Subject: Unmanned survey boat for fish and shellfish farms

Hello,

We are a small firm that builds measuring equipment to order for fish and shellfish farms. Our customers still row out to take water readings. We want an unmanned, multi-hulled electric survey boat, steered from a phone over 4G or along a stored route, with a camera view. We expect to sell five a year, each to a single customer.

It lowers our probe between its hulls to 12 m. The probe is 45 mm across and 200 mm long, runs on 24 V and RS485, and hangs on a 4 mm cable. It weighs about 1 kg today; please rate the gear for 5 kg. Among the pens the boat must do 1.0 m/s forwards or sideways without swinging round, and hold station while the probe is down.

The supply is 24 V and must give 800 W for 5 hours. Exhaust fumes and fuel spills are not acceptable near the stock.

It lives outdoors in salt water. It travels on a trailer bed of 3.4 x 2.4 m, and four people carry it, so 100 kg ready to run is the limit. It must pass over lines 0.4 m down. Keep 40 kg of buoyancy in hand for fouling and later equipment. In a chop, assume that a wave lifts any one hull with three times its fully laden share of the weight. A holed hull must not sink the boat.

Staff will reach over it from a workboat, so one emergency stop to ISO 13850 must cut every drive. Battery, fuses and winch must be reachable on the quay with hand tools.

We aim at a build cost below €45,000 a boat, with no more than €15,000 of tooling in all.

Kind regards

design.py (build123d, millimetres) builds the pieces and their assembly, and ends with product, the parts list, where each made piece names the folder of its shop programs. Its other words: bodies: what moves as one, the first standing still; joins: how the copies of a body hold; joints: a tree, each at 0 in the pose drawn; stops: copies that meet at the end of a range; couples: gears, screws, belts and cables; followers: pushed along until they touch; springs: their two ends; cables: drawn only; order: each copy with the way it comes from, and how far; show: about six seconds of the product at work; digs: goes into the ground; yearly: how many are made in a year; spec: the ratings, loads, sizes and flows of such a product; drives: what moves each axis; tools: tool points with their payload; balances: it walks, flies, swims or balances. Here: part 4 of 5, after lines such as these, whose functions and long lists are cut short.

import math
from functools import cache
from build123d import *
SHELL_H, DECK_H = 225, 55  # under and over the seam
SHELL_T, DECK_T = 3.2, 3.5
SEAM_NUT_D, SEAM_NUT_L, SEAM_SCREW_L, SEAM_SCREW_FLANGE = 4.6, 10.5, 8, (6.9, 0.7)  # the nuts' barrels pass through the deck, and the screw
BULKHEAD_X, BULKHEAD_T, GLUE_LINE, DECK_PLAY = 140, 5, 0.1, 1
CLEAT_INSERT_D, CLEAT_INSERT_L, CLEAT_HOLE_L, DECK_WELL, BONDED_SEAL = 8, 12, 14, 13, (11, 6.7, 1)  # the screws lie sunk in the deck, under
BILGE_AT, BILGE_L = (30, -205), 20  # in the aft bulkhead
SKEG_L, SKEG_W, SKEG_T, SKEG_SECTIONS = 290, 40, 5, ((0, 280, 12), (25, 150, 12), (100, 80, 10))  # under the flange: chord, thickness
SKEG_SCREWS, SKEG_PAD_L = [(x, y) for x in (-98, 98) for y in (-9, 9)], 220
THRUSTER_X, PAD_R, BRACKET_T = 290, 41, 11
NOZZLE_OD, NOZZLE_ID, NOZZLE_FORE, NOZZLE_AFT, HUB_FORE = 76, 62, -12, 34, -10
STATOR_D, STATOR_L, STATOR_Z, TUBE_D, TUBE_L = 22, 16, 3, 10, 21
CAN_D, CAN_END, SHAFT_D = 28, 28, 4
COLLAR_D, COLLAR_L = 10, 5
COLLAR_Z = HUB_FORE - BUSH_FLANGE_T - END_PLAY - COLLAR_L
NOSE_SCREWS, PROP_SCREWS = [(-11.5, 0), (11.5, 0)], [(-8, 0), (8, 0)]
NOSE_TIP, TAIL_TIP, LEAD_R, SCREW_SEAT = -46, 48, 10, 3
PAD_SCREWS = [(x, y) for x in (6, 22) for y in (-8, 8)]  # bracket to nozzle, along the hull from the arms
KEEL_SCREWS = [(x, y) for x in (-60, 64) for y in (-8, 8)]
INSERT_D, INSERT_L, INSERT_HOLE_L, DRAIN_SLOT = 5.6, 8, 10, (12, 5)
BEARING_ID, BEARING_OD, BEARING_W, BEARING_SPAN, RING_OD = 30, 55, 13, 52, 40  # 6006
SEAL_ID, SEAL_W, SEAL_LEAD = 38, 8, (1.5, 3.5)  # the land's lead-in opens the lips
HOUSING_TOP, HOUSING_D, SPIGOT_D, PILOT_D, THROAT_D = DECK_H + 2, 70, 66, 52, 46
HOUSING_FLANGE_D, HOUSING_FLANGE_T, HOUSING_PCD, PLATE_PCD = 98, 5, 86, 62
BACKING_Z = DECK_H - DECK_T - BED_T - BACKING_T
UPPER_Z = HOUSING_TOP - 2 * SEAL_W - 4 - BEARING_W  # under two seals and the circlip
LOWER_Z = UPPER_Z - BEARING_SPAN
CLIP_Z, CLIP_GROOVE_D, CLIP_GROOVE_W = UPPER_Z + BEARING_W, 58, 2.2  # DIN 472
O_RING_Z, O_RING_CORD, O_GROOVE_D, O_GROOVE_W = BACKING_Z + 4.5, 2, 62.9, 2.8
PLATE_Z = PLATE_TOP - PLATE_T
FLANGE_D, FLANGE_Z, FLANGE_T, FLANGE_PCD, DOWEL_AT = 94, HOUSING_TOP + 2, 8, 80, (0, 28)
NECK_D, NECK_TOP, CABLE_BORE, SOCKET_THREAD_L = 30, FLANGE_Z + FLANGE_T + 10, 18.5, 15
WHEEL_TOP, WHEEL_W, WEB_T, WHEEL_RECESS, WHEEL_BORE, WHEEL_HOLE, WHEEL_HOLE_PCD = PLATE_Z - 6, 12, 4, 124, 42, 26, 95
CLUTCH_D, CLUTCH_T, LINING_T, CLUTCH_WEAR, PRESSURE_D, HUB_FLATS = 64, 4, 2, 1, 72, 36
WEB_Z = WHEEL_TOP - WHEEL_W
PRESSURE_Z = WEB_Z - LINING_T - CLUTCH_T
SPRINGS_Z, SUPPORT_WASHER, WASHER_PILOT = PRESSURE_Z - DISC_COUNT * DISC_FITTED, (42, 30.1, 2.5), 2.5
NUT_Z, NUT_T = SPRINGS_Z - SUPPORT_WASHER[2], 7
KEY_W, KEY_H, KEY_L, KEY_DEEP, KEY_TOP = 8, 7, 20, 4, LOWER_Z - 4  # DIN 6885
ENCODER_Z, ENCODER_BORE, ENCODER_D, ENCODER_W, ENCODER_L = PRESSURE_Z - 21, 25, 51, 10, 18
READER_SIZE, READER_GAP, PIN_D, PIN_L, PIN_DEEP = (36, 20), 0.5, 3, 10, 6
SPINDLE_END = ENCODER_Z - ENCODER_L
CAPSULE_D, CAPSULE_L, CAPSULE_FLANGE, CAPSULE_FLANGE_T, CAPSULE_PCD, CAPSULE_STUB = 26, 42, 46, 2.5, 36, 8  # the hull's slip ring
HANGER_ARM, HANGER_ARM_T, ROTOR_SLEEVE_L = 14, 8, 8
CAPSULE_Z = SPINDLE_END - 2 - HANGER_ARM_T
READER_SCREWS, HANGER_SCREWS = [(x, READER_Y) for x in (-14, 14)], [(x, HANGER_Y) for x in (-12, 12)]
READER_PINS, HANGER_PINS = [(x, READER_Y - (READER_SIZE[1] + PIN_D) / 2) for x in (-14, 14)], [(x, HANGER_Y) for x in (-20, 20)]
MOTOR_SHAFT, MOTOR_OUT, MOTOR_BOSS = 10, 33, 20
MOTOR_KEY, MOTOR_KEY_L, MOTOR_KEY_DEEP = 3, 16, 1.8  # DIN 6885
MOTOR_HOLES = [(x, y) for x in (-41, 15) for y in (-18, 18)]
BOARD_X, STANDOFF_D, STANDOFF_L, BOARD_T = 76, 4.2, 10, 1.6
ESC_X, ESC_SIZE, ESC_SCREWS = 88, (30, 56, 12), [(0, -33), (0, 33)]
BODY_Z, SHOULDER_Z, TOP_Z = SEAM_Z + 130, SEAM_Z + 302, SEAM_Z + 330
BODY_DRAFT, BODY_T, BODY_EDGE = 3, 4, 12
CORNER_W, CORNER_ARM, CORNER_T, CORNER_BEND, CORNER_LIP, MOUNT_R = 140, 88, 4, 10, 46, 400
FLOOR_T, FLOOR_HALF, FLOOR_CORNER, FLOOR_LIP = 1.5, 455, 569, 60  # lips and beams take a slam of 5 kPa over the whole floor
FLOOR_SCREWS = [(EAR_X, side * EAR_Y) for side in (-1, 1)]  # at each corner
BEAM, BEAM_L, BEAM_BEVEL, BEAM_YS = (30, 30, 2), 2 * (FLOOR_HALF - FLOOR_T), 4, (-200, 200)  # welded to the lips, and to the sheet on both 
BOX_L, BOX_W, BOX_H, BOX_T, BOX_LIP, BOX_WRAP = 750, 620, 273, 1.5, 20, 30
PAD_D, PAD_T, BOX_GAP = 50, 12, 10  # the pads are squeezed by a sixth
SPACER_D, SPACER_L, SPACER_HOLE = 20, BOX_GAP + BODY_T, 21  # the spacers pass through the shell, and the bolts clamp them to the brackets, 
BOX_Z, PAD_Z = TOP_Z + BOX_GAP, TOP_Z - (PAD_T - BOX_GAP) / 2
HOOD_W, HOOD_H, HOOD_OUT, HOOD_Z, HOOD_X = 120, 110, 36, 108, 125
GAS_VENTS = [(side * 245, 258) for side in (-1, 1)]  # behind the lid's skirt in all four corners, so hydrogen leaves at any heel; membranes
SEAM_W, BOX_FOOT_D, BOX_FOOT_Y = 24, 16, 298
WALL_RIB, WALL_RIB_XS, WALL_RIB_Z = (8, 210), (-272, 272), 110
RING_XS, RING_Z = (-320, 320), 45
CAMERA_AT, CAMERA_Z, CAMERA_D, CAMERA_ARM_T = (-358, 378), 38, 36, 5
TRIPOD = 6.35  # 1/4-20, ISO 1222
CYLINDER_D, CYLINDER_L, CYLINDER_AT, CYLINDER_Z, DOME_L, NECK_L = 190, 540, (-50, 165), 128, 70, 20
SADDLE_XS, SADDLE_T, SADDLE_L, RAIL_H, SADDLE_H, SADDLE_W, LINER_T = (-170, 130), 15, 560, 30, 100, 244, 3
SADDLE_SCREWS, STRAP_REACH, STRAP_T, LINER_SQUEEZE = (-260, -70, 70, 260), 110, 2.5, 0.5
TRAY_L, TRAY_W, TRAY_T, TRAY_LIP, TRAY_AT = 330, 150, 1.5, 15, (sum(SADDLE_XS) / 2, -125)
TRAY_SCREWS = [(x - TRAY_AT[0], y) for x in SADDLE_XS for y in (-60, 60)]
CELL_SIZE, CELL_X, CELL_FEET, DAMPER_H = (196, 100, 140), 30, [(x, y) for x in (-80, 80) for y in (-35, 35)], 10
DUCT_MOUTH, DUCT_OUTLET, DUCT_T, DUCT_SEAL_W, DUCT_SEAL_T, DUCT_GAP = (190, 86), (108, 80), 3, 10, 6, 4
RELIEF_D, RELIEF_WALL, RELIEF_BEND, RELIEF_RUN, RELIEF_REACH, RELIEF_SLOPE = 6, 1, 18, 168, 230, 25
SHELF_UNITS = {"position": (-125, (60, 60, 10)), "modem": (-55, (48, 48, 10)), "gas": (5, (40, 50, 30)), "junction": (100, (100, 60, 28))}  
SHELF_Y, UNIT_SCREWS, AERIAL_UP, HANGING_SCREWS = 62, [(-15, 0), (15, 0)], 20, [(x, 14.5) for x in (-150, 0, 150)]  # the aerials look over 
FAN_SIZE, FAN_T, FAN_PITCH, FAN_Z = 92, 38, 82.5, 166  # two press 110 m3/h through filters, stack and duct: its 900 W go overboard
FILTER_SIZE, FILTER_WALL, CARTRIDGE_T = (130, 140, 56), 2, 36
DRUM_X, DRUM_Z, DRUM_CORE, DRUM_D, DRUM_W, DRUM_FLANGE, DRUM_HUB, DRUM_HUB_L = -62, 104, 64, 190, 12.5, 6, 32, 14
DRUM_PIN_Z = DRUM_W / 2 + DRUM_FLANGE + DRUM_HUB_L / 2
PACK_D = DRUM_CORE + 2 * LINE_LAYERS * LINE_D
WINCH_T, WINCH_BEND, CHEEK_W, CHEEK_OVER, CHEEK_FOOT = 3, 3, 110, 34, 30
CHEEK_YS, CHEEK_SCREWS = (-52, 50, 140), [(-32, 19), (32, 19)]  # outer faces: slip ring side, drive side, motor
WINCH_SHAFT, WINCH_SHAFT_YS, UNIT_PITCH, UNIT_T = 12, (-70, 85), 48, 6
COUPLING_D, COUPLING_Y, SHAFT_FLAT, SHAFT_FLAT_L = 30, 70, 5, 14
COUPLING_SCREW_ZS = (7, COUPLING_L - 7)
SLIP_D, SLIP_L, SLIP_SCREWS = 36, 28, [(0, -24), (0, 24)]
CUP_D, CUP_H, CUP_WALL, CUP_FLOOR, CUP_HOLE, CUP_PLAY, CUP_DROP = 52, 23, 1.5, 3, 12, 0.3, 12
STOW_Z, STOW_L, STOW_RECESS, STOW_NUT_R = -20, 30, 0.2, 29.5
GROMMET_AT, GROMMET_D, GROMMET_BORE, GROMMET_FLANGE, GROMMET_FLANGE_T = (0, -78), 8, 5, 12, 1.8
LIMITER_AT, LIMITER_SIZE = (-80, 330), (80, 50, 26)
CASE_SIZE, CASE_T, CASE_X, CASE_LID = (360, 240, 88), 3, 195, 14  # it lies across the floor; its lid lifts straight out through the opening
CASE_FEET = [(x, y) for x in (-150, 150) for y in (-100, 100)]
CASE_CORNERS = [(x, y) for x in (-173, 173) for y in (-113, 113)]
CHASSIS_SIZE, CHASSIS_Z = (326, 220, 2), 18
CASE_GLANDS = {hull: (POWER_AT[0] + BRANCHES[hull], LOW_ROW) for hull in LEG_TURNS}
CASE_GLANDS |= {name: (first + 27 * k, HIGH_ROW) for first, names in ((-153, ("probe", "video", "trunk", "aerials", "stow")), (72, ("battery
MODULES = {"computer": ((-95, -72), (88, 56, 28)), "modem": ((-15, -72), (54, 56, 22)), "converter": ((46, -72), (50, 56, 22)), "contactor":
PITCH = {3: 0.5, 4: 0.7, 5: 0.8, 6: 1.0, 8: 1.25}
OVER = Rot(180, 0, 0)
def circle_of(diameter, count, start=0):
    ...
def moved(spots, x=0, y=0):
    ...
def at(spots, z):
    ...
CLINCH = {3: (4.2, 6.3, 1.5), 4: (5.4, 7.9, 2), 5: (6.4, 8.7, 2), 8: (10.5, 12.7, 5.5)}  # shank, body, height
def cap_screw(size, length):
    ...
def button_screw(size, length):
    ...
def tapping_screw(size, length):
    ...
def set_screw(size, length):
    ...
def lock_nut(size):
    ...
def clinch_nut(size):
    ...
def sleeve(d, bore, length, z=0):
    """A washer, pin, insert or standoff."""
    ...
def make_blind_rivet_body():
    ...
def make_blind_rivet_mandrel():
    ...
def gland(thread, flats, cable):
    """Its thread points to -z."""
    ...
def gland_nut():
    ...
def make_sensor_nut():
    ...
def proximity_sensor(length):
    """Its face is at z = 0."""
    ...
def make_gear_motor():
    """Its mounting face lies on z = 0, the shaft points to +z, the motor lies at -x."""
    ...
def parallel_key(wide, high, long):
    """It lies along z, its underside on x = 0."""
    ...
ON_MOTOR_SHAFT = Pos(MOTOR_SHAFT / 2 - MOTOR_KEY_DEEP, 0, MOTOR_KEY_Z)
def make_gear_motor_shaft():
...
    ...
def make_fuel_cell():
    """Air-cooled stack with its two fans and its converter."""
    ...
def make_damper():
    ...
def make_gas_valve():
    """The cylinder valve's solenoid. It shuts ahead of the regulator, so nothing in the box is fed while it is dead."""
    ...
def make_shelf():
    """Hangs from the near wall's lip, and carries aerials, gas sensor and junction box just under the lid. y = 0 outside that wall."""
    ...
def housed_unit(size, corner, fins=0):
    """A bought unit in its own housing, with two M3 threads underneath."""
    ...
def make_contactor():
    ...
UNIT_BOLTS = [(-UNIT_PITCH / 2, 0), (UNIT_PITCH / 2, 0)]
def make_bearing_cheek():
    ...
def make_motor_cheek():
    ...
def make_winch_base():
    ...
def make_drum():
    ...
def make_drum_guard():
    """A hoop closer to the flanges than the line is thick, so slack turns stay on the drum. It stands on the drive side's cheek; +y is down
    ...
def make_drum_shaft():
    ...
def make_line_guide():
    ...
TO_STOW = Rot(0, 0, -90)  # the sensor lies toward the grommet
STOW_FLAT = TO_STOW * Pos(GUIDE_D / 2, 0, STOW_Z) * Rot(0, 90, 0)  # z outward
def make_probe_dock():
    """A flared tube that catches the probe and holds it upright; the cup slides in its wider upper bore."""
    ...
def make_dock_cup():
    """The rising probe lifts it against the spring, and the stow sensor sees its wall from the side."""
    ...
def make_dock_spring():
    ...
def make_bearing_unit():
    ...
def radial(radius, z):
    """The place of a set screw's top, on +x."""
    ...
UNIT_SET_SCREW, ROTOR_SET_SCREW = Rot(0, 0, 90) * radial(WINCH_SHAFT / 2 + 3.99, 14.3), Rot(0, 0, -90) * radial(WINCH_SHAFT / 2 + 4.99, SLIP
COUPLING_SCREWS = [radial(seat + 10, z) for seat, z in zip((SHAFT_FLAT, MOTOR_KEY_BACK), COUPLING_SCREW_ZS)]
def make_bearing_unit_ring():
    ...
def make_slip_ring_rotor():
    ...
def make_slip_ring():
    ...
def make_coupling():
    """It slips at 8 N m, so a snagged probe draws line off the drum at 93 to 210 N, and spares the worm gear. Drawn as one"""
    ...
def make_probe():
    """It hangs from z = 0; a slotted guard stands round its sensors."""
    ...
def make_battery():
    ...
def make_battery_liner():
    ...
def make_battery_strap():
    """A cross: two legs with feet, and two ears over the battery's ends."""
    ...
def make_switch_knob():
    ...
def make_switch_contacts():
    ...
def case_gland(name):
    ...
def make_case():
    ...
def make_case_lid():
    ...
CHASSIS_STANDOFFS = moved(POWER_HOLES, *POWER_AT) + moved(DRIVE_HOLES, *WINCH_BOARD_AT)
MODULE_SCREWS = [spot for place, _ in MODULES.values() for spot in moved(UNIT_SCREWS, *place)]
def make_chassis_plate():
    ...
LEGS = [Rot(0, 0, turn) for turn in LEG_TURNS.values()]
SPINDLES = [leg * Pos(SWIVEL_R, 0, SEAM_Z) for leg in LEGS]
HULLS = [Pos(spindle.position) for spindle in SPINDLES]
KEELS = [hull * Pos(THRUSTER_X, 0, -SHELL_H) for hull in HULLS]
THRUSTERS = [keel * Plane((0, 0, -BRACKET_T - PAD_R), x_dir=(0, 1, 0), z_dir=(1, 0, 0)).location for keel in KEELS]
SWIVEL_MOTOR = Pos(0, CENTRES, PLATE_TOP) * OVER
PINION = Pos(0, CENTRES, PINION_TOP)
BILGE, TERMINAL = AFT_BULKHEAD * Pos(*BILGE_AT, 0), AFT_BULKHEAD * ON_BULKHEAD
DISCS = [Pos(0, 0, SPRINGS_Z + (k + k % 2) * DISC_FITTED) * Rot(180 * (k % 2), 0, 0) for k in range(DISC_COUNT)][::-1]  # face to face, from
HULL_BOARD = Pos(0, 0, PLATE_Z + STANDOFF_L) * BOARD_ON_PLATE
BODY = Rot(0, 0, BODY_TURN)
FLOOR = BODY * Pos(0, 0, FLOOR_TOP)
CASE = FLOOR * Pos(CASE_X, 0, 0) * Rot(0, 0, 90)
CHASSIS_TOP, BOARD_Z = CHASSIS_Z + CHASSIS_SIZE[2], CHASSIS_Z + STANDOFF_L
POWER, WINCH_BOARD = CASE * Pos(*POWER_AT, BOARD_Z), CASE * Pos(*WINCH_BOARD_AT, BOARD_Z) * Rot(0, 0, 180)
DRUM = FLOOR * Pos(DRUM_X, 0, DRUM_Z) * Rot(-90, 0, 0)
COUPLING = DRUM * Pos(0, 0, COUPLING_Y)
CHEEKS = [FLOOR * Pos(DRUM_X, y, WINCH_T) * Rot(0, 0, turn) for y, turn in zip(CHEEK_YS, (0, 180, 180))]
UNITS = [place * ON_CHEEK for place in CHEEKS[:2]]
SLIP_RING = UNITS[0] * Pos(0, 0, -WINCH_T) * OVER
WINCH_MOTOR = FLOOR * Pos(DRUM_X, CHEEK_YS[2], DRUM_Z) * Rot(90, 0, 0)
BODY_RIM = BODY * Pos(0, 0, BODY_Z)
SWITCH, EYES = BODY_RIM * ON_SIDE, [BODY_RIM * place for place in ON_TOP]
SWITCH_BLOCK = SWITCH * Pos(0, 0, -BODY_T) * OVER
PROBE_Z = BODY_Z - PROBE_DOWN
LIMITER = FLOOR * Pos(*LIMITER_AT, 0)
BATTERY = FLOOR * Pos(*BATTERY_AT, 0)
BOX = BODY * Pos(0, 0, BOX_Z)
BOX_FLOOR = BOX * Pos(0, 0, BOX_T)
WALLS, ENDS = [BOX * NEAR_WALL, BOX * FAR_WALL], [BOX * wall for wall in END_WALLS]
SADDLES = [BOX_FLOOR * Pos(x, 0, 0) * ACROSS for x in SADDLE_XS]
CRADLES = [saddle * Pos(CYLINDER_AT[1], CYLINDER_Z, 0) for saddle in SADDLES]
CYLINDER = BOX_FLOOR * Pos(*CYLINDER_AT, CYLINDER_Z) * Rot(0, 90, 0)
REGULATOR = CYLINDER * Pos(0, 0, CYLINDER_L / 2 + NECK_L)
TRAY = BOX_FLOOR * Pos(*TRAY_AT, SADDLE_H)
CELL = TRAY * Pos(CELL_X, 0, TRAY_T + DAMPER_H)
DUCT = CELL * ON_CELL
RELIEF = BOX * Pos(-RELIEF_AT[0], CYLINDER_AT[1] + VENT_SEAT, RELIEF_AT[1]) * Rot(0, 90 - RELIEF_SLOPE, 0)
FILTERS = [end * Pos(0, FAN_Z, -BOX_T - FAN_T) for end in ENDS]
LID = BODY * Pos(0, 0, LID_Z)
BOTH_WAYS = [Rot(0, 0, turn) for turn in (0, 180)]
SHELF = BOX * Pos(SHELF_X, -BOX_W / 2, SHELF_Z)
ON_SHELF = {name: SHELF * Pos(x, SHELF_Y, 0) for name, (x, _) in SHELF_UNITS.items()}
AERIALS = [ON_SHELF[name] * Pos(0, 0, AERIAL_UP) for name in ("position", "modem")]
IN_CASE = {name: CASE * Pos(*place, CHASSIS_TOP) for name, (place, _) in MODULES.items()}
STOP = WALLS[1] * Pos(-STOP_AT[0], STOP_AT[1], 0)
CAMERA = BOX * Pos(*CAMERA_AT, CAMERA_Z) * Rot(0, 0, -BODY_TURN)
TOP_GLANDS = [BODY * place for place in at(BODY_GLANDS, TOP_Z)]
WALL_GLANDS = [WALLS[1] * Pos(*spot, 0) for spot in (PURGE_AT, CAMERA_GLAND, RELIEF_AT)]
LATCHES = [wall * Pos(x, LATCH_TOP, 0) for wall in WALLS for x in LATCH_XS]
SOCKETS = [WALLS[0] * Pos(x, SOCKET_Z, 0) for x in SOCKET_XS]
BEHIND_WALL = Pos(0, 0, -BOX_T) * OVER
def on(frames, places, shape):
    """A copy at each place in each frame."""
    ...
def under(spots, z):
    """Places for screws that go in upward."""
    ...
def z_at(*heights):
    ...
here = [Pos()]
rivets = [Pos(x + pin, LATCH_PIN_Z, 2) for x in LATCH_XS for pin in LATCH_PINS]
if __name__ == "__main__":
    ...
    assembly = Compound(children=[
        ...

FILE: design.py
        *on(HULLS, under(SKEG_SCREWS, -SHELL_H - SKEG_T), button_screw(4, 16)),  # Skeg screw, nylon patch
        # Thrusters
        *on(KEELS, here, make_thruster_bracket()),  # Thruster bracket
        *on(KEELS, under(KEEL_SCREWS, -BRACKET_T), button_screw(4, 20)),  # Keel screw, nylon patch
        *on(KEELS, at(PAD_SCREWS, SCREW_SEAT - BRACKET_T), tapping_screw(2.9, 9.5)),  # Nozzle screw
        *on(THRUSTERS, here, make_nozzle()),  # Nozzle
        *on(THRUSTERS, RADIAL, tapping_screw(2.9, 9.5)),  # Arm screw
        *on(THRUSTERS, here, make_thruster_base()),  # Thruster base
        *on(THRUSTERS, [Pos(0, 0, HUB_FORE) * OVER, Pos(0, 0, TUBE_L)], make_thruster_bush()),  # Thruster bush
        *on(THRUSTERS, here, make_thruster_stator()),  # Thruster stator
        *on(THRUSTERS, here, make_thruster_rotor()),  # Thruster rotor
        *on(THRUSTERS, z_at(COLLAR_Z), make_shaft_collar()),  # Shaft collar
        *on(THRUSTERS, [Pos(SHAFT_D / 2 + 2.98, 0, COLLAR_Z + COLLAR_L / 2) * Rot(0, 90, 0)], set_screw(3, 3)),  # Collar screw, thread lock
        *on(THRUSTERS, here, make_propeller()),  # Propeller
        *on(THRUSTERS, at(PROP_SCREWS, CAN_END + 4), cap_screw(3, 8)),  # Propeller screw, thread lock
        *on(THRUSTERS, here, make_weed_guard()),  # Weed guard
        *on(THRUSTERS, under(NOSE_SCREWS, HUB_FORE - SCREW_SEAT), tapping_screw(2.9, 9.5)),  # Guard screw
        # Swivels
        *on(HULLS, here, make_bearing_housing()),  # Bearing housing
        *on(HULLS, z_at(O_RING_Z), make_o_ring()),  # Housing O-ring
        *on(HULLS, under(circle_of(HOUSING_PCD, 6), BACKING_Z - HOUSING_FLANGE_T), cap_screw(5, 12)),  # Housing screw, nylon patch
        *on(HULLS, z_at(LOWER_Z, UPPER_Z), make_bearing_outer()),  # Bearing outer ring
        *on(HULLS, z_at(LOWER_Z, UPPER_Z), make_bearing_inner()),  # Bearing inner ring
        *on(HULLS, z_at(LOWER_Z + BEARING_W), make_outer_spacer()),  # Outer spacer
        *on(HULLS, z_at(LOWER_Z + BEARING_W), make_inner_spacer()),  # Inner spacer
        *on(HULLS, z_at(CLIP_Z + 0.1), make_circlip()),  # Circlip
        *on(HULLS, [Pos(0, 0, HOUSING_TOP - k * SEAL_W) * OVER for k in (2, 1)], make_lip_seal()),  # Lip seal
        *on(SPINDLES, here, make_spindle()),  # Spindle
        *on(SPINDLES, at([DOWEL_AT], FLANGE_Z + 2), sleeve(5, 0, 14)),  # Spindle dowel
        *on(SPINDLES, z_at(NECK_TOP), make_hull_socket()),  # Hull socket
        *on(SPINDLES, z_at(NECK_TOP), make_hull_plug()),  # Hull plug
        *on(SPINDLES, [Pos(BEARING_ID / 2 - KEY_DEEP, 0, KEY_TOP - KEY_L / 2)], parallel_key(KEY_W, KEY_H, KEY_L)),  # Key
        *on(SPINDLES, z_at(WHEEL_TOP), make_swivel_wheel()),  # Swivel wheel
        *on(SPINDLES, here, make_clutch_hub()),  # Clutch hub
        *on(SPINDLES, z_at(WEB_Z + WEB_T, WEB_Z - LINING_T), sleeve(CLUTCH_D, WHEEL_BORE + 0.2, LINING_T)),  # Clutch lining
        *on(SPINDLES, z_at(PRESSURE_Z), make_pressure_plate()),  # Pressure plate
        *on(SPINDLES, z_at(SPRINGS_Z + WASHER_PILOT), make_spring_sleeve()),  # Spring sleeve
        *on(SPINDLES, DISCS, make_disc_spring()),  # Disc spring
        *on(SPINDLES, z_at(NUT_Z), make_support_washer()),  # Support washer
        *on(SPINDLES, z_at(NUT_Z), make_spindle_nut()),  # Spindle nut
        *on(SPINDLES, z_at(ENCODER_Z), make_encoder_ring()),  # Encoder ring
        *on(SPINDLES, [Pos(0, 0, ENCODER_Z) * RING_SCREW], set_screw(4, 5)),  # Encoder set screw, thread lock
        *on(HULLS, z_at(ENCODER_Z), make_encoder_reader()),  # Encoder reader
        *on(HULLS, under(READER_SCREWS, ENCODER_Z - ENCODER_W), tapping_screw(2.9, 19)),  # Reader screw
        *on(HULLS, z_at(ENCODER_Z), make_encoder_hanger()),  # Encoder hanger
        *on(HULLS, under(HANGER_SCREWS, ENCODER_Z), cap_screw(4, 50)),  # Hanger screw
        *on(HULLS, at(HANGER_PINS, PLATE_Z - PIN_DEEP), sleeve(PIN_D, 0, PIN_L)),  # Hanger dowel
        *on(HULLS, at(READER_PINS, ENCODER_Z + PIN_DEEP - PIN_L), sleeve(PIN_D, 0, PIN_L)),  # Reader dowel

        *on(HULLS, z_at(CAPSULE_Z), make_hull_slip_ring()),  # Hull slip ring stator
        *on(HULLS, z_at(CAPSULE_Z), make_hull_slip_rotor()),  # Hull slip ring rotor
        *on(HULLS, z_at(SPINDLE_END), sleeve(CABLE_BORE + 0.5, CAPSULE_STUB - 0.5, ROTOR_SLEEVE_L)),  # Rotor sleeve
        *on(HULLS, under(CAPSULE_SCREWS, CAPSULE_Z - CAPSULE_FLANGE_T), tapping_screw(2.9, 9.5)),  # Capsule screw
        *on(HULLS, z_at(PLATE_Z), make_motor_plate()),  # Motor plate
        *on(HULLS, under(PLATE_SCREWS, PLATE_Z), cap_screw(4, 12)),  # Plate screw, thread lock
        *on(HULLS, [SWIVEL_MOTOR], make_gear_motor()),  # Swivel motor
        *on(HULLS, [SWIVEL_MOTOR], make_gear_motor_shaft()),  # Swivel motor shaft
        *on([hull * SWIVEL_MOTOR for hull in HULLS] + [WINCH_MOTOR], [ON_MOTOR_SHAFT], parallel_key(MOTOR_KEY, MOTOR_KEY, MOTOR_KEY_L)),  # Motor key
        *on(HULLS, under(MOTOR_SCREWS, PLATE_Z), cap_screw(5, 12)),  # Motor screw, thread lock
        *on(HULLS, [PINION], make_pinion()),  # Pinion
        *on(HULLS, [PINION * PINION_SCREW], set_screw(4, 4)),  # Pinion set screw, thread lock
        *on(HULLS, [SWIVEL_MOTOR * Pos(0, 0, MOTOR_OUT)], sleeve(15, 4.3, 1.2)),  # Pinion washer
        *on(HULLS, [SWIVEL_MOTOR * Pos(0, 0, MOTOR_OUT + 1.2)], button_screw(4, 8)),  # Pinion end screw, thread lock
        *on(HULLS, [Pos(ESC_X, 0, PLATE_Z) * OVER], make_speed_controller()),  # Speed controller
        *on(HULLS, under(moved(ESC_SCREWS, ESC_X), PLATE_Z - 2), cap_screw(3, 6)),  # Controller screw
        *on(HULLS, at(PLATE_STANDOFFS, PLATE_Z), sleeve(STANDOFF_D, 3, STANDOFF_L)),  # Plate standoff
        *[frame * make_drive_board() for frame in [hull * HULL_BOARD for hull in HULLS] + [WINCH_BOARD]],  # Drive board
        *on(HULLS, at(PLATE_STANDOFFS, PLATE_Z + STANDOFF_L + BOARD_T), cap_screw(3, 6)),  # Hull board screw
        # Floor, winch and probe
        BODY_RIM * make_floor(),  # Floor-1
        *on([FLOOR], [Pos(0, y, BEAM[1] / 2) for y in BEAM_YS], make_floor_beam()),  # Floor beam
        *on(LEGS, under(FLOOR_SCREWS, BODY_Z), button_screw(5, 10)),  # Floor screw, thread lock
        FLOOR * make_winch_base(),  # Winch base-1
        *on(CHEEKS[:2], here, make_bearing_cheek()),  # Bearing cheek
        CHEEKS[2] * make_motor_cheek(),  # Motor cheek-1
        *on(CHEEKS, at(CHEEK_SCREWS, WINCH_T), clinch_nut(5)),  # Cheek nut
        *on([BODY_RIM], under(WINCH_SCREWS, 0), button_screw(5, 12)),  # Winch screw, thread lock
        *on(UNITS, here, make_bearing_unit()),  # Drum bearing housing
        *on(UNITS, here, make_bearing_unit_ring()),  # Drum bearing ring
        *on(UNITS, [UNIT_SET_SCREW], set_screw(4, 4)),  # Bearing set screw, thread lock
        *on(UNITS, under(UNIT_BOLTS, -WINCH_T), clinch_nut(5)),  # Bearing nut
        *on(UNITS, at(UNIT_BOLTS, UNIT_T), cap_screw(5, 12)),  # Bearing screw
        SLIP_RING * make_slip_ring(),  # Slip ring stator-1
        SLIP_RING * make_slip_ring_rotor(),  # Slip ring rotor-1
        SLIP_RING * ROTOR_SET_SCREW * set_screw(4, 5),  # Slip ring set screw, thread lock-1
        *on(UNITS[:1], at(SLIP_SCREWS, 0), cap_screw(3, 8)),  # Slip ring screw
        DRUM * make_drum(),  # Drum-1
        DRUM * sleeve(PACK_D, DRUM_CORE, DRUM_W, -DRUM_W / 2),  # Probe cable-1
        DRUM * make_drum_shaft(),  # Drum shaft-1
        DRUM * make_drum_guard(),  # Drum guard-1
        *on(UNITS[1:], at(SLIP_SCREWS, 0), tapping_screw(2.9, 13)),  # Drum guard screw
        DRUM * Pos(0, 0, DRUM_PIN_Z) * Rot(0, 90, 0) * sleeve(4, 2.4, 30, -15),  # Drum pin-1
        COUPLING * make_coupling(),  # Coupling-1
        *on([COUPLING], COUPLING_SCREWS, set_screw(5, 10)),  # Coupling set screw, thread lock
        WINCH_MOTOR * make_gear_motor(),  # Winch motor-1
        WINCH_MOTOR * make_gear_motor_shaft(),  # Winch motor shaft-1
        *on([WINCH_MOTOR], at(MOTOR_HOLES, WINCH_T), cap_screw(5, 10)),  # Winch motor screw, thread lock
        BODY_RIM * make_line_guide(),  # Line guide-1
        BODY_RIM * make_probe_dock(),  # Probe dock-1
        Pos(0, 0, PROBE_Z) * make_dock_cup(),  # Dock cup-1
        Pos(0, 0, PROBE_Z + CUP_FLOOR) * make_dock_spring(),  # Dock spring-1
        *on([FLOOR], at(GUIDE_SCREWS, WINCH_T), tapping_screw(4.8, 25)),  # Guide screw
        FLOOR * Pos(*GROMMET_AT, 0) * make_grommet(),  # Floor grommet-1
        BODY_RIM * TO_STOW * radial(CUP_D / 2 + STOW_RECESS, STOW_Z) * proximity_sensor(STOW_L),  # Stow sensor-1
        *on([hull * BILGE * Pos(0, 0, BULKHEAD_T) for hull in HULLS] + [BODY_RIM * place for place in (TO_STOW * radial(STOW_NUT_R, STOW_Z), STOW_FLAT)], here, make_sensor_nut()),  # Sensor nut
        Pos(0, 0, PROBE_Z) * make_probe(),  # Probe-1
        # Battery and electronics
        BATTERY * make_battery(),  # Battery-1
        BATTERY * make_battery_liner(),  # Battery liner-1
        BATTERY * make_battery_strap(),  # Battery strap-1
        *on([FLOOR], at(BATTERY_SCREWS, BOX_T), clinch_nut(5)),  # Strap nut
        *on([BODY_RIM], under(BATTERY_SCREWS, 0), button_screw(5, 8)),  # Battery screw, thread lock
        SWITCH * make_switch_knob(),  # Main switch knob-1
        SWITCH_BLOCK * make_switch_contacts(),  # Main switch contacts-1
        LIMITER * housed_unit(LIMITER_SIZE, 3, 7),  # Charge limiter-1
        *on([LIMITER], under(UNIT_SCREWS, -FLOOR_T), button_screw(3, 8)),  # Limiter screw, thread lock
        CASE * make_case(),  # Electronics case-1
        *on([CASE], under(CASE_FEET, -FLOOR_T), button_screw(5, 8)),  # Case screw
        *on([CASE], map(case_gland, CASE_GLANDS), gland(16, 19, 7)),  # Case gland
        CASE * Pos(0, 0, CASE_SIZE[2]) * make_case_lid(),  # Case lid-1
        *on([CASE], at(CASE_CORNERS, CASE_SIZE[2] + CASE_LID), make_thumb_screw()),  # Case lid screw
        CASE * Pos(0, 0, CHASSIS_Z) * make_chassis_plate(),  # Chassis plate-1
        *on([CASE], at(CASE_FEET, CHASSIS_TOP), button_screw(5, 8)),  # Chassis screw
        *on([CASE], at(CHASSIS_STANDOFFS, CHASSIS_Z), sleeve(STANDOFF_D, 3, STANDOFF_L)),  # Chassis standoff
        POWER * make_power_board(),  # Power board-1
        *on([CASE], at(CHASSIS_STANDOFFS, BOARD_Z + BOARD_T), cap_screw(3, 6)),  # Case board screw
        IN_CASE["computer"] * housed_unit(MODULES["computer"][1], 4, 7),  # Computer-1
        IN_CASE["modem"] * housed_unit(MODULES["modem"][1], 3),  # Modem-1
        IN_CASE["converter"] * housed_unit(MODULES["converter"][1], 2, 5),  # Converter-1
        IN_CASE["contactor"] * make_contactor(),  # Contactor-1
        *on([CASE], under(MODULE_SCREWS, CHASSIS_Z), cap_screw(3, 8)),  # Module screw, nylon patch
        # Box
        BOX * make_box_tub(),  # Box tub-1
        *on(ENDS, here, make_box_end()),  # Box end
        *[wall * Pos(x, HOOD_Z, 0) * make_vent_hood() for walls, x in ((ENDS, 0), (WALLS[:1], HOOD_X)) for wall in walls],  # Vent hood
        *on(WALLS, here, make_wall_stiffener()),  # Wall stiffener
        *on(WALLS, [Pos(x, WALL_RIB_Z, 0) for x in WALL_RIB_XS], make_wall_rib()),  # Wall rib
        *on(ENDS, at(GAS_VENTS, -BOX_T), make_vent_membrane()),  # Vent membrane
        *on([BODY], at(mounts(), PAD_Z), make_box_pad()),  # Box pad
        *on([BODY], at(mounts(), TOP_Z - BODY_T), sleeve(SPACER_D, 8.4, SPACER_L)),  # Box spacer
        BODY * Pos(0, 0, PAD_Z) * make_cable_collar(),  # Cable collar-1
        BOX * Pos(0, 0, 1) * make_body_gasket(),  # Body gasket-1
        *on([BOX], at([(0, -BOX_FOOT_Y), (0, BOX_FOOT_Y)], 0), sleeve(BOX_FOOT_D, 0, BOX_GAP, -BOX_GAP)),  # Box foot
        *on([BOX_FLOOR], at(mounts(), 0), sleeve(24, 8.4, 2)),  # Box washer
        *on([BOX_FLOOR], at(mounts(), 2), cap_screw(8, 30)),  # Box bolt
        *on([BODY], under(mounts(), TOP_Z - BODY_T - CORNER_T), clinch_nut(8)),  # Box nut
        *on([LID], BOTH_WAYS, make_lid_gasket()),  # Lid gasket
        *on([LID], BOTH_WAYS, make_lid_end_gasket()),  # Lid end gasket
        LID * make_lid(),  # Lid-1
        *on(LATCHES, here, make_latch_base()),  # Latch base
        *on(LATCHES, here, make_latch_claw()),  # Latch claw
        *on(WALLS, rivets, make_blind_rivet_body()),  # Latch rivet
        *on(WALLS, rivets, make_blind_rivet_mandrel()),  # Rivet mandrel
        *on(WALLS, [Pos(x, RING_Z, 0) for x in RING_XS], make_lashing_ring()),  # Lashing ring
        *on(WALLS, [Pos(x, RING_Z, 0) * BEHIND_WALL for x in RING_XS], sleeve(30, 6.4, 1.5)),  # Ring washer
        *on(WALLS, [Pos(x, RING_Z, -1.5) * BEHIND_WALL for x in RING_XS], lock_nut(6)),  # Ring nut
        *on(SOCKETS, here, make_service_socket()),  # Service socket
        *on(TOP_GLANDS + WALL_GLANDS, here, gland(16, 19, 7)),  # Box gland
        *on([top * Pos(0, 0, BOX_T - BODY_T) for top in TOP_GLANDS] + WALL_GLANDS + SOCKETS, [BEHIND_WALL], gland_nut()),  # Gland nut
        STOP * make_stop_button(),  # Emergency stop button-1
        STOP * Pos(0, 0, -BOX_T) * make_stop_contacts(),  # Emergency stop contacts-1
        BOX * Pos(CAMERA_AT[0], BOX_W / 2 + BOX_T, CAMERA_Z) * make_camera_bracket(),  # Camera bracket-1
        CAMERA * make_camera(),  # Camera-1
        CAMERA * Pos(0, 0, -CAMERA_ARM_T) * OVER * cap_screw(TRIPOD, 12.7),  # Camera screw-1
        *on(ENDS, [Pos(0, FAN_Z, -BOX_T)], make_fan()),  # Fan
        *on(ENDS, at(FAN_SCREWS, 0), clinch_nut(4)),  # Fan nut
        *on(ENDS, under(FAN_SCREWS, -BOX_T - FAN_T - FILTER_WALL), cap_screw(4, 45)),  # Fan screw
        *on(FILTERS, here, make_filter_housing()),  # Filter housing
        *on(FILTERS, [Pos(0, FILTER_UP, -FILTER_SIZE[2])], make_filter_cartridge()),  # Filter cartridge
        SHELF * make_shelf(),  # Shelf-1
        AERIALS[0] * housed_unit(SHELF_UNITS["position"][1], 24),  # Position aerial-1
        AERIALS[1] * housed_unit(SHELF_UNITS["modem"][1], 22),  # Modem aerial-1
        ON_SHELF["gas"] * housed_unit(SHELF_UNITS["gas"][1], 4, 4),  # Hydrogen sensor-1
        ON_SHELF["junction"] * housed_unit(SHELF_UNITS["junction"][1], 5),  # Junction box-1
        *on([ON_SHELF["gas"], ON_SHELF["junction"]], under(UNIT_SCREWS, -BOX_T), cap_screw(3, 6)),  # Shelf screw
        *on(AERIALS, at(UNIT_SCREWS, -AERIAL_UP), sleeve(6, 3.2, AERIAL_UP)),  # Aerial spacer
        *on(AERIALS, under(UNIT_SCREWS, -AERIAL_UP - BOX_T), cap_screw(3, 25)),  # Aerial screw
        *on([BOX], under(SHELF_NUTS, BOX_H - BOX_T), clinch_nut(3)),  # Lip nut
        *on([BOX], at(SHELF_NUTS, BOX_H + BOX_T), button_screw(3, 8)),  # Lip screw
        # Fuel system
        *on(SADDLES, here, make_saddle()),  # Saddle
        *on([BOX_FLOOR], [dome * Rot(90, 0, 0) for dome in DOMES], make_cylinder_chock()),  # Cylinder chock
        *on([BOX], under(TUB_SCREWS, 0), tapping_screw(4.8, 19)),  # Saddle screw
        *on(CRADLES, here, make_saddle_liner()),  # Saddle liner
        CYLINDER * make_hydrogen_cylinder(),  # Hydrogen cylinder-1
        REGULATOR * make_regulator(),  # Regulator-1
        REGULATOR * SOLENOID * make_gas_valve(),  # Gas valve-1
        RELIEF * make_relief_pipe(),  # Relief pipe-1
        RELIEF * Pos(0, RELIEF_RUN, RELIEF_REACH) * make_relief_cap(),  # Relief cap-1
        *on(CRADLES, here, make_cylinder_strap()),  # Cylinder strap
        *on([BOX_FLOOR], at([(x, y) for x in SADDLE_XS for y in STRAP_SCREWS], SADDLE_H + STRAP_T), tapping_screw(4.8, 19)),  # Strap screw
        TRAY * make_cell_tray(),  # Cell tray-1
        *on([TRAY], at(TRAY_SCREWS, TRAY_T), tapping_screw(4.8, 19)),  # Tray screw
        CELL * make_fuel_cell(),  # Fuel cell-1
        *on([CELL], at(CELL_FEET, -DAMPER_H), make_damper()),  # Damper
        DUCT * make_exhaust_duct(),  # Exhaust duct-1
        *on([DUCT], [place * Pos(0, 0, DUCT_T) for place in DUCT_SCREWS], cap_screw(3, 8)),  # Duct screw
        DUCT * DUCT_END * Pos(0, 0, (DUCT_GAP - DUCT_SEAL_T) / 2) * make_duct_seal(),  # Duct seal-1
        *on([TRAY], under(moved(CELL_FEET, CELL_X), 0), button_screw(4, 6)),  # Cell screw, thread lock
    ])


# ---- The product


def made(name, material, finish):
    return {name: {"folder": name.lower().replace(" ", "_"), "material": material, "finish": finish}}


def bought(name, what, material, finish, grams=None, threads=(), **more):
    return {name: {"bought": what, "material": material, "finish": finish, **({"grams": grams} if grams else {}), **({"threads": list(threads)} if threads else {}), **more}}


def stainless(what, *names):
    return {name: {"bought": what, "material": "stainless steel 316", "finish": "stainless steel"} for name in names}


def thread(d, pitch, place, deep, male=False):
    """It runs down the z of the place."""
    return {"male": male, "d": d, "pitch": pitch, "from": xyz(place), "to": xyz(place, 0, 0, -deep)}


def tapped(size, places, deep):
    return [thread(size, PITCH[size], place, deep) for place in places]


def xyz(place, *point):
    return [round(v, 3) for v in (place * Pos(*point)).position]


def way(place, *direction):
    return [round(v, 5) for v in (place * Pos(*direction)).position - place.position]


ALU, SHEET, STEEL_316 = "aluminium 6061-T6", "aluminium 5052-H32", "stainless steel 316"
WHITE, GREY, BLACK, ANODISED = "#f2f3f4 plastic", "#a4a8ab paint", "black plastic", "aluminium"
GEAR_MOTOR = "worm gear motor 24 V 40 W 24 rpm, 6 N m, 130 to 1, IP65, keyed shaft 10, with Hall encoder and suppressor"
MOTOR_OUTPUT = (GEAR_MOTOR, "steel C45", "steel", 45, tapped(4, z_at(MOTOR_OUT), 10))
OUTRUNNER = "flooded brushless outrunner motor 2216, 24 V, 220 KV, 0.2 N m, sensorless, with a magnetic steel yoke sealed in epoxy"
SWIVEL_BEARING, DRUM_BEARING = "sealed ball bearing 6006 2RS, 30 x 55 x 13, stainless", "flange bearing unit KFL001, bore 12, with set screw"
ENCODER, SLIP = "magnetic encoder ring and reader 51, bore 25, absolute 14 bit", "through-bore slip ring, bore 12, 4 ways, 2 A, IP65"
MAIN_SWITCH = "rotary battery switch 22 mm, 50 A, 2 poles, IP67"
STOP_BUTTON, SEALED_CASE = "emergency stop button 22 mm, 40 mm head, twist release, 1 NC, IP67", "sealed case 360 x 240 x 102, IP67, with gasket and vent"
HULL_SLIP = "capsule slip ring with flange, 2 x 10 A and 2 signal ways, IP65"
CYLINDER_VALVE = "hydrogen cylinder valve with solenoid (normally closed, 24 V 3 W), fill port, regulator 350 to 0.6 bar and a vent port for its reliefs"
GLAND_16 = ("cable gland M16 x 1.5 with sealing ring, cable 4 to 8 mm or two in a twin insert, nylon, IP68", "PA6", BLACK, 7, [thread(16, 1.5, Pos(), 8, True)])
LATCH, RIVET = "sprung lid latch 68 wide, past centre, 300 N", "blind rivet 4 x 8, dome, stainless A4, grip 3 to 5"
BAG = "tapered inflatable buoyancy bag {} L, coated nylon, with valve and adhesive patches"
UNIT_THREADS = tapped(3, under(UNIT_SCREWS, 0), 7)

# Screws next to ASA or ABS have a nylon patch: thread lock would craze it.
pieces = {
    **made("Body shell", "ASA", WHITE), **made("Leg", "PA12", "#f2f3f4 paint"), **made("Foot cap", "PA12", "#f2f3f4 paint"),
    **made("Corner bracket", SHEET, ANODISED), **made("Clamp ring", ALU, ANODISED), **made("Floor", SHEET, "#f2f3f4 paint"), **made("Floor beam", "aluminium 6063-T6", "#f2f3f4 paint"),
    **made("Hull shell", "ASA", WHITE), **made("Hull deck", "ASA", WHITE), **made("Fore bulkhead", "ASA", WHITE), **made("Aft bulkhead", "ASA", WHITE),
    **made("Backing plate", ALU, ANODISED), **made("Keel pad", "ASA", WHITE),
    **made("Thruster bracket", "PA12", BLACK), **made("Nozzle", "PA12", BLACK), **made("Thruster base", "PA12", BLACK), **made("Weed guard", "PA12", BLACK), **made("Propeller", "PA12", BLACK),
    **made("Bearing housing", ALU, ANODISED), **made("Spindle", STEEL_316, "stainless steel"), **made("Inner spacer", ALU, "aluminium"), **made("Outer spacer", ALU, "aluminium"),
    **made("Swivel wheel", "alloy steel 42CrMo4", "zinc steel"), **made("Pinion", "alloy steel 42CrMo4", "zinc steel"), **made("Motor plate", ALU, ANODISED), **made("Encoder hanger", "PA12", BLACK),
    **made("Drive board", "FR4", "green"), **made("Power board", "FR4", "green"), **made("Chassis plate", SHEET, "aluminium"), **made("Battery strap", SHEET, GREY),
    **made("Winch base", SHEET, ANODISED), **made("Bearing cheek", SHEET, ANODISED), **made("Motor cheek", SHEET, ANODISED),
    **made("Drum", "acetal (POM)", BLACK), **made("Drum shaft", STEEL_316, "stainless steel"), **made("Line guide", "acetal (POM)", BLACK),
    **made("Box tub", SHEET, GREY), **made("Box end", SHEET, GREY), **made("Vent hood", SHEET, GREY), **made("Wall stiffener", SHEET, GREY), **made("Shelf", SHEET, GREY), **made("Camera bracket", SHEET, GREY),
    **made("Lid", "ASA", "#d9dcde plastic"), **made("Box pad", "rubber EPDM", "black rubber"), **made("Cable collar", "rubber EPDM", "black rubber"),
    **made("Saddle", "PVC", "grey plastic"), **made("Cell tray", SHEET, ANODISED),
    **made("Cylinder chock", "PVC", "grey plastic"), **made("Relief pipe", STEEL_316, "stainless steel"), **made("Exhaust duct", "PA12", BLACK),
    **made("Skeg", "PA12", BLACK), **made("Skeg pad", "ASA", WHITE), **made("Leg insert", STEEL_316, "stainless steel"), **made("Clutch hub", ALU, ANODISED), **made("Pressure plate", STEEL_316, "stainless steel"),
    **made("Drum guard", "PA12", BLACK), **made("Probe dock", "PA12", BLACK), **made("Dock cup", STEEL_316, "stainless steel"), **made("Dock spring", "stainless steel 304", "stainless steel"),
    **made("Cleat", "ASA", WHITE), **made("Spring sleeve", STEEL_316, "stainless steel"), **made("Wall rib", SHEET, GREY), **made("Support washer", STEEL_316, "stainless steel"),
    **bought("Fore buoyancy bag", BAG.format(13), "TPU", "#e0b020 plastic", 140), **bought("Aft buoyancy bag", BAG.format(6), "TPU", "#e0b020 plastic", 85),
    **bought("Cleat insert", "knurled heat-set insert M6 x 12, for a hole of 8", STEEL_316, "stainless steel", 2.6, tapped(6, [OVER], CLEAT_INSERT_L)),
    **bought("Bonded seal", "bonded seal M6, 6.7 x 11 x 1, stainless with an NBR lip", STEEL_316, "stainless steel", 0.4), **bought("Deck cap", "soft blanking plug for a 13 mm hole", "rubber EPDM", "#f2f3f4 rubber", 0.4),
    **bought("Sealant bed", "elastic polyurethane marine sealant, 38 ml", "rubber", "#f2f3f4 rubber", 45), **bought("Root bedding", "filled epoxy bedding resin, white, 31 ml", "resin", WHITE, 45),
    **bought("Thruster terminal", "sealed terminal box with 3 lever clamps, 20 A, IP68", "PA6", "grey plastic", 24, UNIT_THREADS),
    **bought("Eye strap", "eye strap 52 x 10 x 13, for two M4 screws", STEEL_316, "stainless steel", 7), **bought("Eye washer", "large washer ISO 7093 M4", STEEL_316, "stainless steel", 0.8),
    **bought("Vent membrane", "vent patch 100 x 18, polyester fleece with an ePTFE membrane and an adhesive rim, IP67", "PET", "white plastic", 0.5),
    **bought("Seam screw, nylon patch", "flanged button head screw ISO 7380-2 M3 x 8", STEEL_316, "stainless steel", 0.7, [thread(3, 0.5, Pos(), SEAM_SCREW_L, True)]),
    **bought("Bilge switch", "optical water level switch M8 x 1, 5 V, open collector, IP68", "PPSU", BLACK, 6, [thread(8, 1, OVER, BILGE_L - 4, True)]),
    **bought("Pad insert", "knurled heat-set insert M4 x 8, for a hole of 5.6", STEEL_316, "stainless steel", 1, tapped(4, [OVER], INSERT_L)),
    **bought("Seam strip", "T profile, closed-cell EPDM foam, self-adhesive, 16 x 10.5, 2.5 m, spliced to a ring", "foam", "#1b1f27 rubber", 70),
    **bought("Seam nut", "headed knurled press-in insert M3 x 10.5, for a hole of 4.6", STEEL_316, "stainless steel", 1, tapped(3, z_at(DECK_T), SEAM_NUT_L + 1)),
    **bought("Hatch", "flush inspection hatch 4 inch, bore 100, with O-ring and breather vent, IP67", "ASA", WHITE, 58),
    **bought("Keel gland", "low cable gland M12 x 1.5 with sealing ring, cable 3 to 5 mm, nylon, IP68", "PA6", BLACK, 4, [thread(12, 1.5, Pos(), 8, True)]),
    **bought("Drain plug", "drain plug M10 with sealing ring", "PA6", WHITE, 2, [thread(10, 1.5, Pos(0, 0, 17), 17, True)]),
    **bought("Thruster stator", OUTRUNNER, "electrical steel M270-35A", "copper", 38), **bought("Thruster rotor", OUTRUNNER, STEEL_316, "stainless steel", 42, tapped(3, at(PROP_SCREWS, CAN_END), 5)),
    **bought("Thruster bush", "flanged plain bush 4 x 5.5 x 4, flange 9.5, plastic", "acetal (POM)", "grey plastic", 0.1),
    **bought("Shaft collar", "shaft collar 4 x 10 x 5", STEEL_316, "stainless steel", 2.4, tapped(3, [Pos(COLLAR_D / 2, 0, COLLAR_L / 2) * Rot(0, 90, 0)], 3)),
    **bought("Housing O-ring", f"ORING {O_GROOVE_D}x{O_RING_CORD}", "rubber NBR", "black rubber"),
    **bought("Bearing outer ring", SWIVEL_BEARING, "stainless steel 420", "stainless steel", 78), **bought("Bearing inner ring", SWIVEL_BEARING, "stainless steel 420", "stainless steel", 40),
    **bought("Circlip", "bore circlip DIN 472 55 x 2, groove 58 x 2.15", "stainless spring steel 301", "stainless steel", 9, flexible=True),
    **bought("Lip seal", "rotary shaft seal 38 x 55 x 8, type AS, nbr, with a stainless spring", "rubber NBR", "black rubber", 19),
    **bought("Hull socket", "panel socket M20 with sealing ring, 4 poles, 15 A, keyed, IP68", "PA6", BLACK, 14, [thread(20, 1.5, Pos(), 12, True), thread(18, 1, Pos(0, 0, 14), 9, True)]),
    **bought("Hull plug", "angled cable plug, 4 poles, 15 A, keyed, IP68", "PA6", BLACK, 22, [thread(18, 1, Pos(0, 0, 14), 9)]),
    **bought("Key", "parallel key DIN 6885 A 8 x 7 x 20", STEEL_316, "stainless steel", 7), **bought("Motor key", "parallel key DIN 6885 A 3 x 3 x 16", STEEL_316, "stainless steel", 1.1),
    **bought("Clutch lining", "friction disc for torque limiters, 64 x 42 x 2", "phenolic laminate", "#4a3c30 plastic", 7),
    **bought("Disc spring", "disc spring DIN 2093 C, 71 x 36 x 2, 4.6 high free and 2.7 fitted, 4700 N", "stainless spring steel 301", "stainless steel", 46),
    **bought("Pinion washer", "penny washer M4, 15 x 1.2", STEEL_316, "stainless steel", 1.5),
    **bought("Hull slip ring stator", HULL_SLIP, "PA6-GF30", BLACK, 45), **bought("Hull slip ring rotor", HULL_SLIP, "PA6-GF30", BLACK, 8),
    **bought("Rotor sleeve", "rubber bush 19 x 7.5 x 8", "rubber EPDM", "black rubber", 2),
    **bought("Spindle nut", "self-locking bearing locknut KM6, M30 x 1.5", "stainless steel 304", "stainless steel", 43, [thread(30, 1.5, Pos(), NUT_T)]),
    **bought("Encoder ring", ENCODER, "stainless steel 430", "blackened steel", 120, tapped(4, [RING_SCREW * Pos(0, 0, 0.5)], 5.5)), **bought("Encoder reader", ENCODER, "PA6-GF30", BLACK, 25),
    **bought("Hanger screw", "socket head cap screw ISO 4762 M4 x 50, with a nylon patch", STEEL_316, "stainless steel", 5.2, [thread(4, 0.7, Pos(), 50, True)]),

    **bought("Stow sensor", "inductive proximity switch M8 x 1, 30 long, range 2 mm, 5 to 30 V, IP68", STEEL_316, "stainless steel", 12, [thread(8, 1, OVER, STOW_L, True)]),
    **bought("Floor grommet", "rubber grommet for an 8 mm hole, 8 x 5, 1.5 mm panel", "rubber EPDM", "black rubber", 0.5),
    **bought("Sensor nut", "hex lock nut M8x1, 13 across flats, 4 high", "stainless steel 304", "stainless steel", 3, [thread(8, 1, OVER, 4)]),
    **bought("Swivel motor", GEAR_MOTOR, "zinc", "zinc", 760, tapped(5, at(MOTOR_HOLES, 0), 9)), **bought("Swivel motor shaft", *MOTOR_OUTPUT),
    **bought("Winch motor", GEAR_MOTOR, "zinc", "zinc", 760, tapped(5, at(MOTOR_HOLES, 0), 9)), **bought("Winch motor shaft", *MOTOR_OUTPUT),
    **bought("Speed controller", "reversible brushless speed controller 24 V 20 A, potted", ALU, "#30343a paint", 38),
    **bought("Drum bearing housing", DRUM_BEARING, "stainless steel 304", "stainless steel", 60), **bought("Drum bearing ring", DRUM_BEARING, "stainless steel 420", "stainless steel", 22, tapped(4, [UNIT_SET_SCREW], 4)),
    **bought("Slip ring stator", SLIP, "PA6-GF30", BLACK, 40, tapped(3, at(SLIP_SCREWS, 5), 5)), **bought("Slip ring rotor", SLIP, "PA6-GF30", BLACK, 18, tapped(4, [ROTOR_SET_SCREW], 5)),
    **bought("Probe cable", "probe cable 4 mm, 4 cores with aramid braid, 16 m", "TPU", "#e0b020 rubber", 320),  # three turns stay on the drum; drawn as a ring
    **bought("Drum pin", "spring pin ISO 8752 4 x 30", "stainless spring steel 301", "stainless steel", 1.9),
    **bought("Coupling", "jaw coupling with friction torque limiter 45 x 58, set to 8 N m, with set screws, bores 10 with keyway and 12", ALU, "aluminium", 190, tapped(5, [radial(COUPLING_D / 2, z) for z in COUPLING_SCREW_ZS], 9)),
    **bought("Probe", "water quality probe: temperature, salinity, oxygen, depth; RS485, 24 V", STEEL_316, "stainless steel", 900),
    **bought("Battery", "LiFePO4 battery 25.6 V 10 Ah, sealed, with protection, thermistor and 40 A fuse", "ABS", BLACK, 2600),
    **bought("Charge limiter", "battery buffer module 24 V, charges at 5 A, discharges 40 A through an ideal diode, potted", ALU, "#30343a paint", 180, UNIT_THREADS),
    **bought("Main switch knob", MAIN_SWITCH, "PA6", BLACK, 20, [thread(22, 1, Pos(), 12, True)]), **bought("Main switch contacts", MAIN_SWITCH, "PA6", BLACK, 90, [thread(22, 1, OVER, 12)]),
    **bought("Electronics case", SEALED_CASE, "PC V0", "#c9ccce plastic", 750, tapped(5, at(CASE_FEET, CHASSIS_Z) + under(CASE_FEET, 0), 8) + tapped(4, at(CASE_CORNERS, CASE_SIZE[2]), 12) + [thread(16, 1.5, case_gland(name), CASE_T) for name in CASE_GLANDS]),
    **bought("Case lid", SEALED_CASE, "PC V0", "#c9ccce plastic", 350), **bought("Case gland", *GLAND_16), **bought("Box gland", *GLAND_16),
    **bought("Gland nut", "hex lock nut M16x1.5, 19 across flats, 2.8 high", "PA6", BLACK, 1, [thread(16, 1.5, OVER, 2.8)]),
    **bought("Computer", "single-board computer 5 V 8 W in its housing, with Ethernet, two isolated RS485 ports, satellite receiver and compass", ALU, "aluminium", 190, UNIT_THREADS),
    **bought("Modem", "4G modem 12 V 3 W", "ABS", BLACK, 70, UNIT_THREADS),
    **bought("Converter", "DC-DC converter 24 V to 12 V 2 A and 5 V 3 A", ALU, "aluminium", 110, UNIT_THREADS),
    **bought("Contactor", "sealed contactor 50 A, coil 24 V 2 W", "PBT-GF30", BLACK, 130, UNIT_THREADS),
    **bought("Lid gasket", "soft foam seal EPDM, angle profile 18 x 18, self-adhesive, 0.72 m", "foam", "black rubber", 18), **bought("Lid end gasket", "soft foam seal EPDM, angle profile 18 x 18, self-adhesive, 0.66 m", "foam", "black rubber", 17),
    **bought("Body gasket", "soft hollow foam seal EPDM, D profile 14 x 14, self-adhesive, 2.1 m", "foam", "black rubber", 63), **bought("Duct seal", "foam tape EPDM 10 x 6, self-adhesive, 0.42 m", "foam", "black rubber", 4),
    **bought("Filter housing", "filter housing for a 92 fan, 130 x 140 x 56", "PP", "grey plastic", 80), **bought("Filter cartridge", "marine air filter cartridge 126 x 136 x 36, mist mat and salt filter ePM1 80 %", "foam", "white plastic", 70),
    **bought("Relief cap", "push-on rain cap for a 6 mm tube", "silicone", "red rubber", 0.3),
    **bought("Latch base", LATCH, STEEL_316, "stainless steel", 26), **bought("Latch claw", LATCH, STEEL_316, "stainless steel", 22),
    **bought("Latch rivet", RIVET, STEEL_316, "stainless steel", 1, set=True), **bought("Rivet mandrel", RIVET, STEEL_316, "stainless steel", 0.37),
    **bought("Lashing ring", "ring bolt M6 with a loose ring of 41", STEEL_316, "stainless steel", 32, [thread(6, 1, Pos(), 12, True)]),
    **bought("Service socket", "panel socket M16 with cap, IP67", "PA6", BLACK, 10, [thread(16, 1.5, Pos(), 14, True)]),
    **bought("Emergency stop button", STOP_BUTTON, "PA6", "red plastic", 30, [thread(22, 1, Pos(), 12, True)]), **bought("Emergency stop contacts", STOP_BUTTON, "PA6", BLACK, 25, [thread(22, 1, Pos(), 12)]),
    **bought("Camera", "sealed network camera 9 to 30 V 2 W on a ball foot, Ethernet and Wi-Fi, IP67", "ASA", BLACK, 70, [thread(TRIPOD, 1.27, OVER, 10)]),
    **bought("Camera screw", "camera screw 1/4-20 x 1/2, with a nylon patch", STEEL_316, "stainless steel", 5, [thread(TRIPOD, 1.27, Pos(), 12.7, True)]),
    **bought("Fan", "high-pressure brushless fan 92 x 38, 24 V 17 W, 220 m3/h, 280 Pa, IP68, with finger guard", "PBT-GF30", BLACK, 260),
    **bought("Position aerial", "flat satellite patch antenna, dual band", "ASA", WHITE, 70, UNIT_THREADS), **bought("Modem aerial", "flat 4G puck antenna", "ASA", BLACK, 30, UNIT_THREADS),
    **bought("Hydrogen sensor", "hydrogen alarm 24 V with a relay contact", "ABS", "grey plastic", 50, UNIT_THREADS), **bought("Junction box", "sealed junction box, 12 plug-in ports", "PA6", "grey plastic", 140, UNIT_THREADS),
    **bought("Saddle liner", "rubber strip EPDM 15 x 3, self-adhesive", "rubber EPDM", "black rubber", 13), **bought("Battery liner", "rubber strip EPDM 40 x 3, self-adhesive, laid in a cross", "rubber EPDM", "black rubber", 55),
    **bought("Hydrogen cylinder", "carbon-fibre hydrogen cylinder 11 L, 350 bar, 4 kWh", "carbon fibre composite", "#202226 paint", 7900, [thread(18, 1.5, Pos(0, 0, CYLINDER_L / 2 + NECK_L), 25)]),
    **bought("Regulator", CYLINDER_VALVE, ALU, "aluminium", 300, [thread(18, 1.5, Pos(), 20, True), thread(12, 1, SOLENOID, 11)]),
    **bought("Cylinder strap", "rubber-lined cylinder strap clip 185 to 195, with feet and a sprung T-bolt", "stainless steel 304", "stainless steel", 140),
    **bought("Fuel cell", "air-cooled hydrogen fuel cell 800 W, 27 V regulated, with reverse diode and 40 A fuse", ALU, "#4a4f55 paint", 1600, tapped(4, under(CELL_FEET, 0), 8) + tapped(3, [ON_CELL * place for place in DUCT_SCREWS], 7)),
    **bought("Damper", "rubber buffer 15 x 10, M4 stud and thread", "rubber NR", "black rubber", 5, [thread(4, 0.7, Pos(0, 0, DAMPER_H + 6), 6, True), *tapped(4, [OVER], 5.5)]),
    **bought("Gas valve", CYLINDER_VALVE, STEEL_316, "stainless steel", 140, [thread(12, 1, Pos(), 10, True)]),
    **bought("Box washer", "large washer ISO 7093 M8", STEEL_316, "stainless steel", 6), **bought("Ring washer", "penny washer M6, 30 x 1.5", STEEL_316, "stainless steel", 8),
    **bought("Box spacer", f"round spacer for M8, {SPACER_D} x {SPACER_L}, anodised", ALU, "aluminium", 9.8),
    **bought("Box nut", "self-clinching lock nut M8, for a hole of 10.5", STEEL_316, "stainless steel", 4, tapped(8, [Pos(0, 0, CLINCH[8][2])], CLINCH[8][2] + 0.9)),
    **bought("Case lid screw", "knurled thumb screw M4 x 20, with collar, head 16 x 9.5", "stainless steel 303", "stainless steel", 9.3, [thread(4, 0.7, Pos(), 20, True)]),
    **bought("Box foot", f"FOOT {BOX_FOOT_D}x{BOX_GAP}", "rubber EPDM", "black rubber"), **bought("Aerial spacer", "aluminium round spacer M3 x 20, plain, outside 6", ALU, "aluminium", 1.1),
    **stainless("CLINCH M5", "Corner nut", "Cheek nut", "Bearing nut", "Strap nut"), **stainless("CLINCH M4", "Fan nut"), **stainless("CLINCH M3", "Lip nut"), **stainless("STANDOFF M3x10", "Plate standoff", "Chassis standoff"),
    **stainless("ISO7040 M6", "Ring nut"), **stainless("ISO10511 M4", "Eye nut"), **stainless("ISO2338 5x14", "Spindle dowel"), **stainless("ISO2338 3x10", "Hanger dowel", "Reader dowel"),
    **stainless("ISO7380 M6x20", "Cleat screw, nylon patch"), **stainless("ISO7380 M4x12", "Eye screw"),
    **stainless("ISO4762 M8x20", "Leg bolt, nylon patch"), **stainless("ISO4762 M8x30", "Box bolt"), **stainless("ISO4762 M6x22", "Foot bolt, thread lock"),
    **stainless("ISO4762 M5x12", "Housing screw, nylon patch", "Motor screw, thread lock", "Bearing screw"), **stainless("ISO4762 M5x10", "Winch motor screw, thread lock"),
    **stainless("ISO4762 M4x45", "Fan screw"), **stainless("ISO4762 M4x16", "Cap screw"), **stainless("ISO4762 M4x12", "Plate screw, thread lock"), **stainless("ISO4762 M3x25", "Aerial screw"),
    **stainless("ISO4762 M3x8", "Propeller screw, thread lock", "Slip ring screw", "Module screw, nylon patch", "Duct screw"), **stainless("ISO4762 M3x6", "Controller screw", "Hull board screw", "Case board screw", "Shelf screw"),
    **stainless("ISO7380 M5x12", "Winch screw, thread lock"), **stainless("ISO7380 M5x10", "Floor screw, thread lock"), **stainless("ISO7380 M5x8", "Battery screw, thread lock", "Case screw", "Chassis screw"),
    **stainless("ISO7380 M4x20", "Keel screw, nylon patch"), **stainless("ISO7380 M3x10", "Terminal screw, nylon patch"), **stainless("ISO7380 M4x6", "Cell screw, thread lock"),
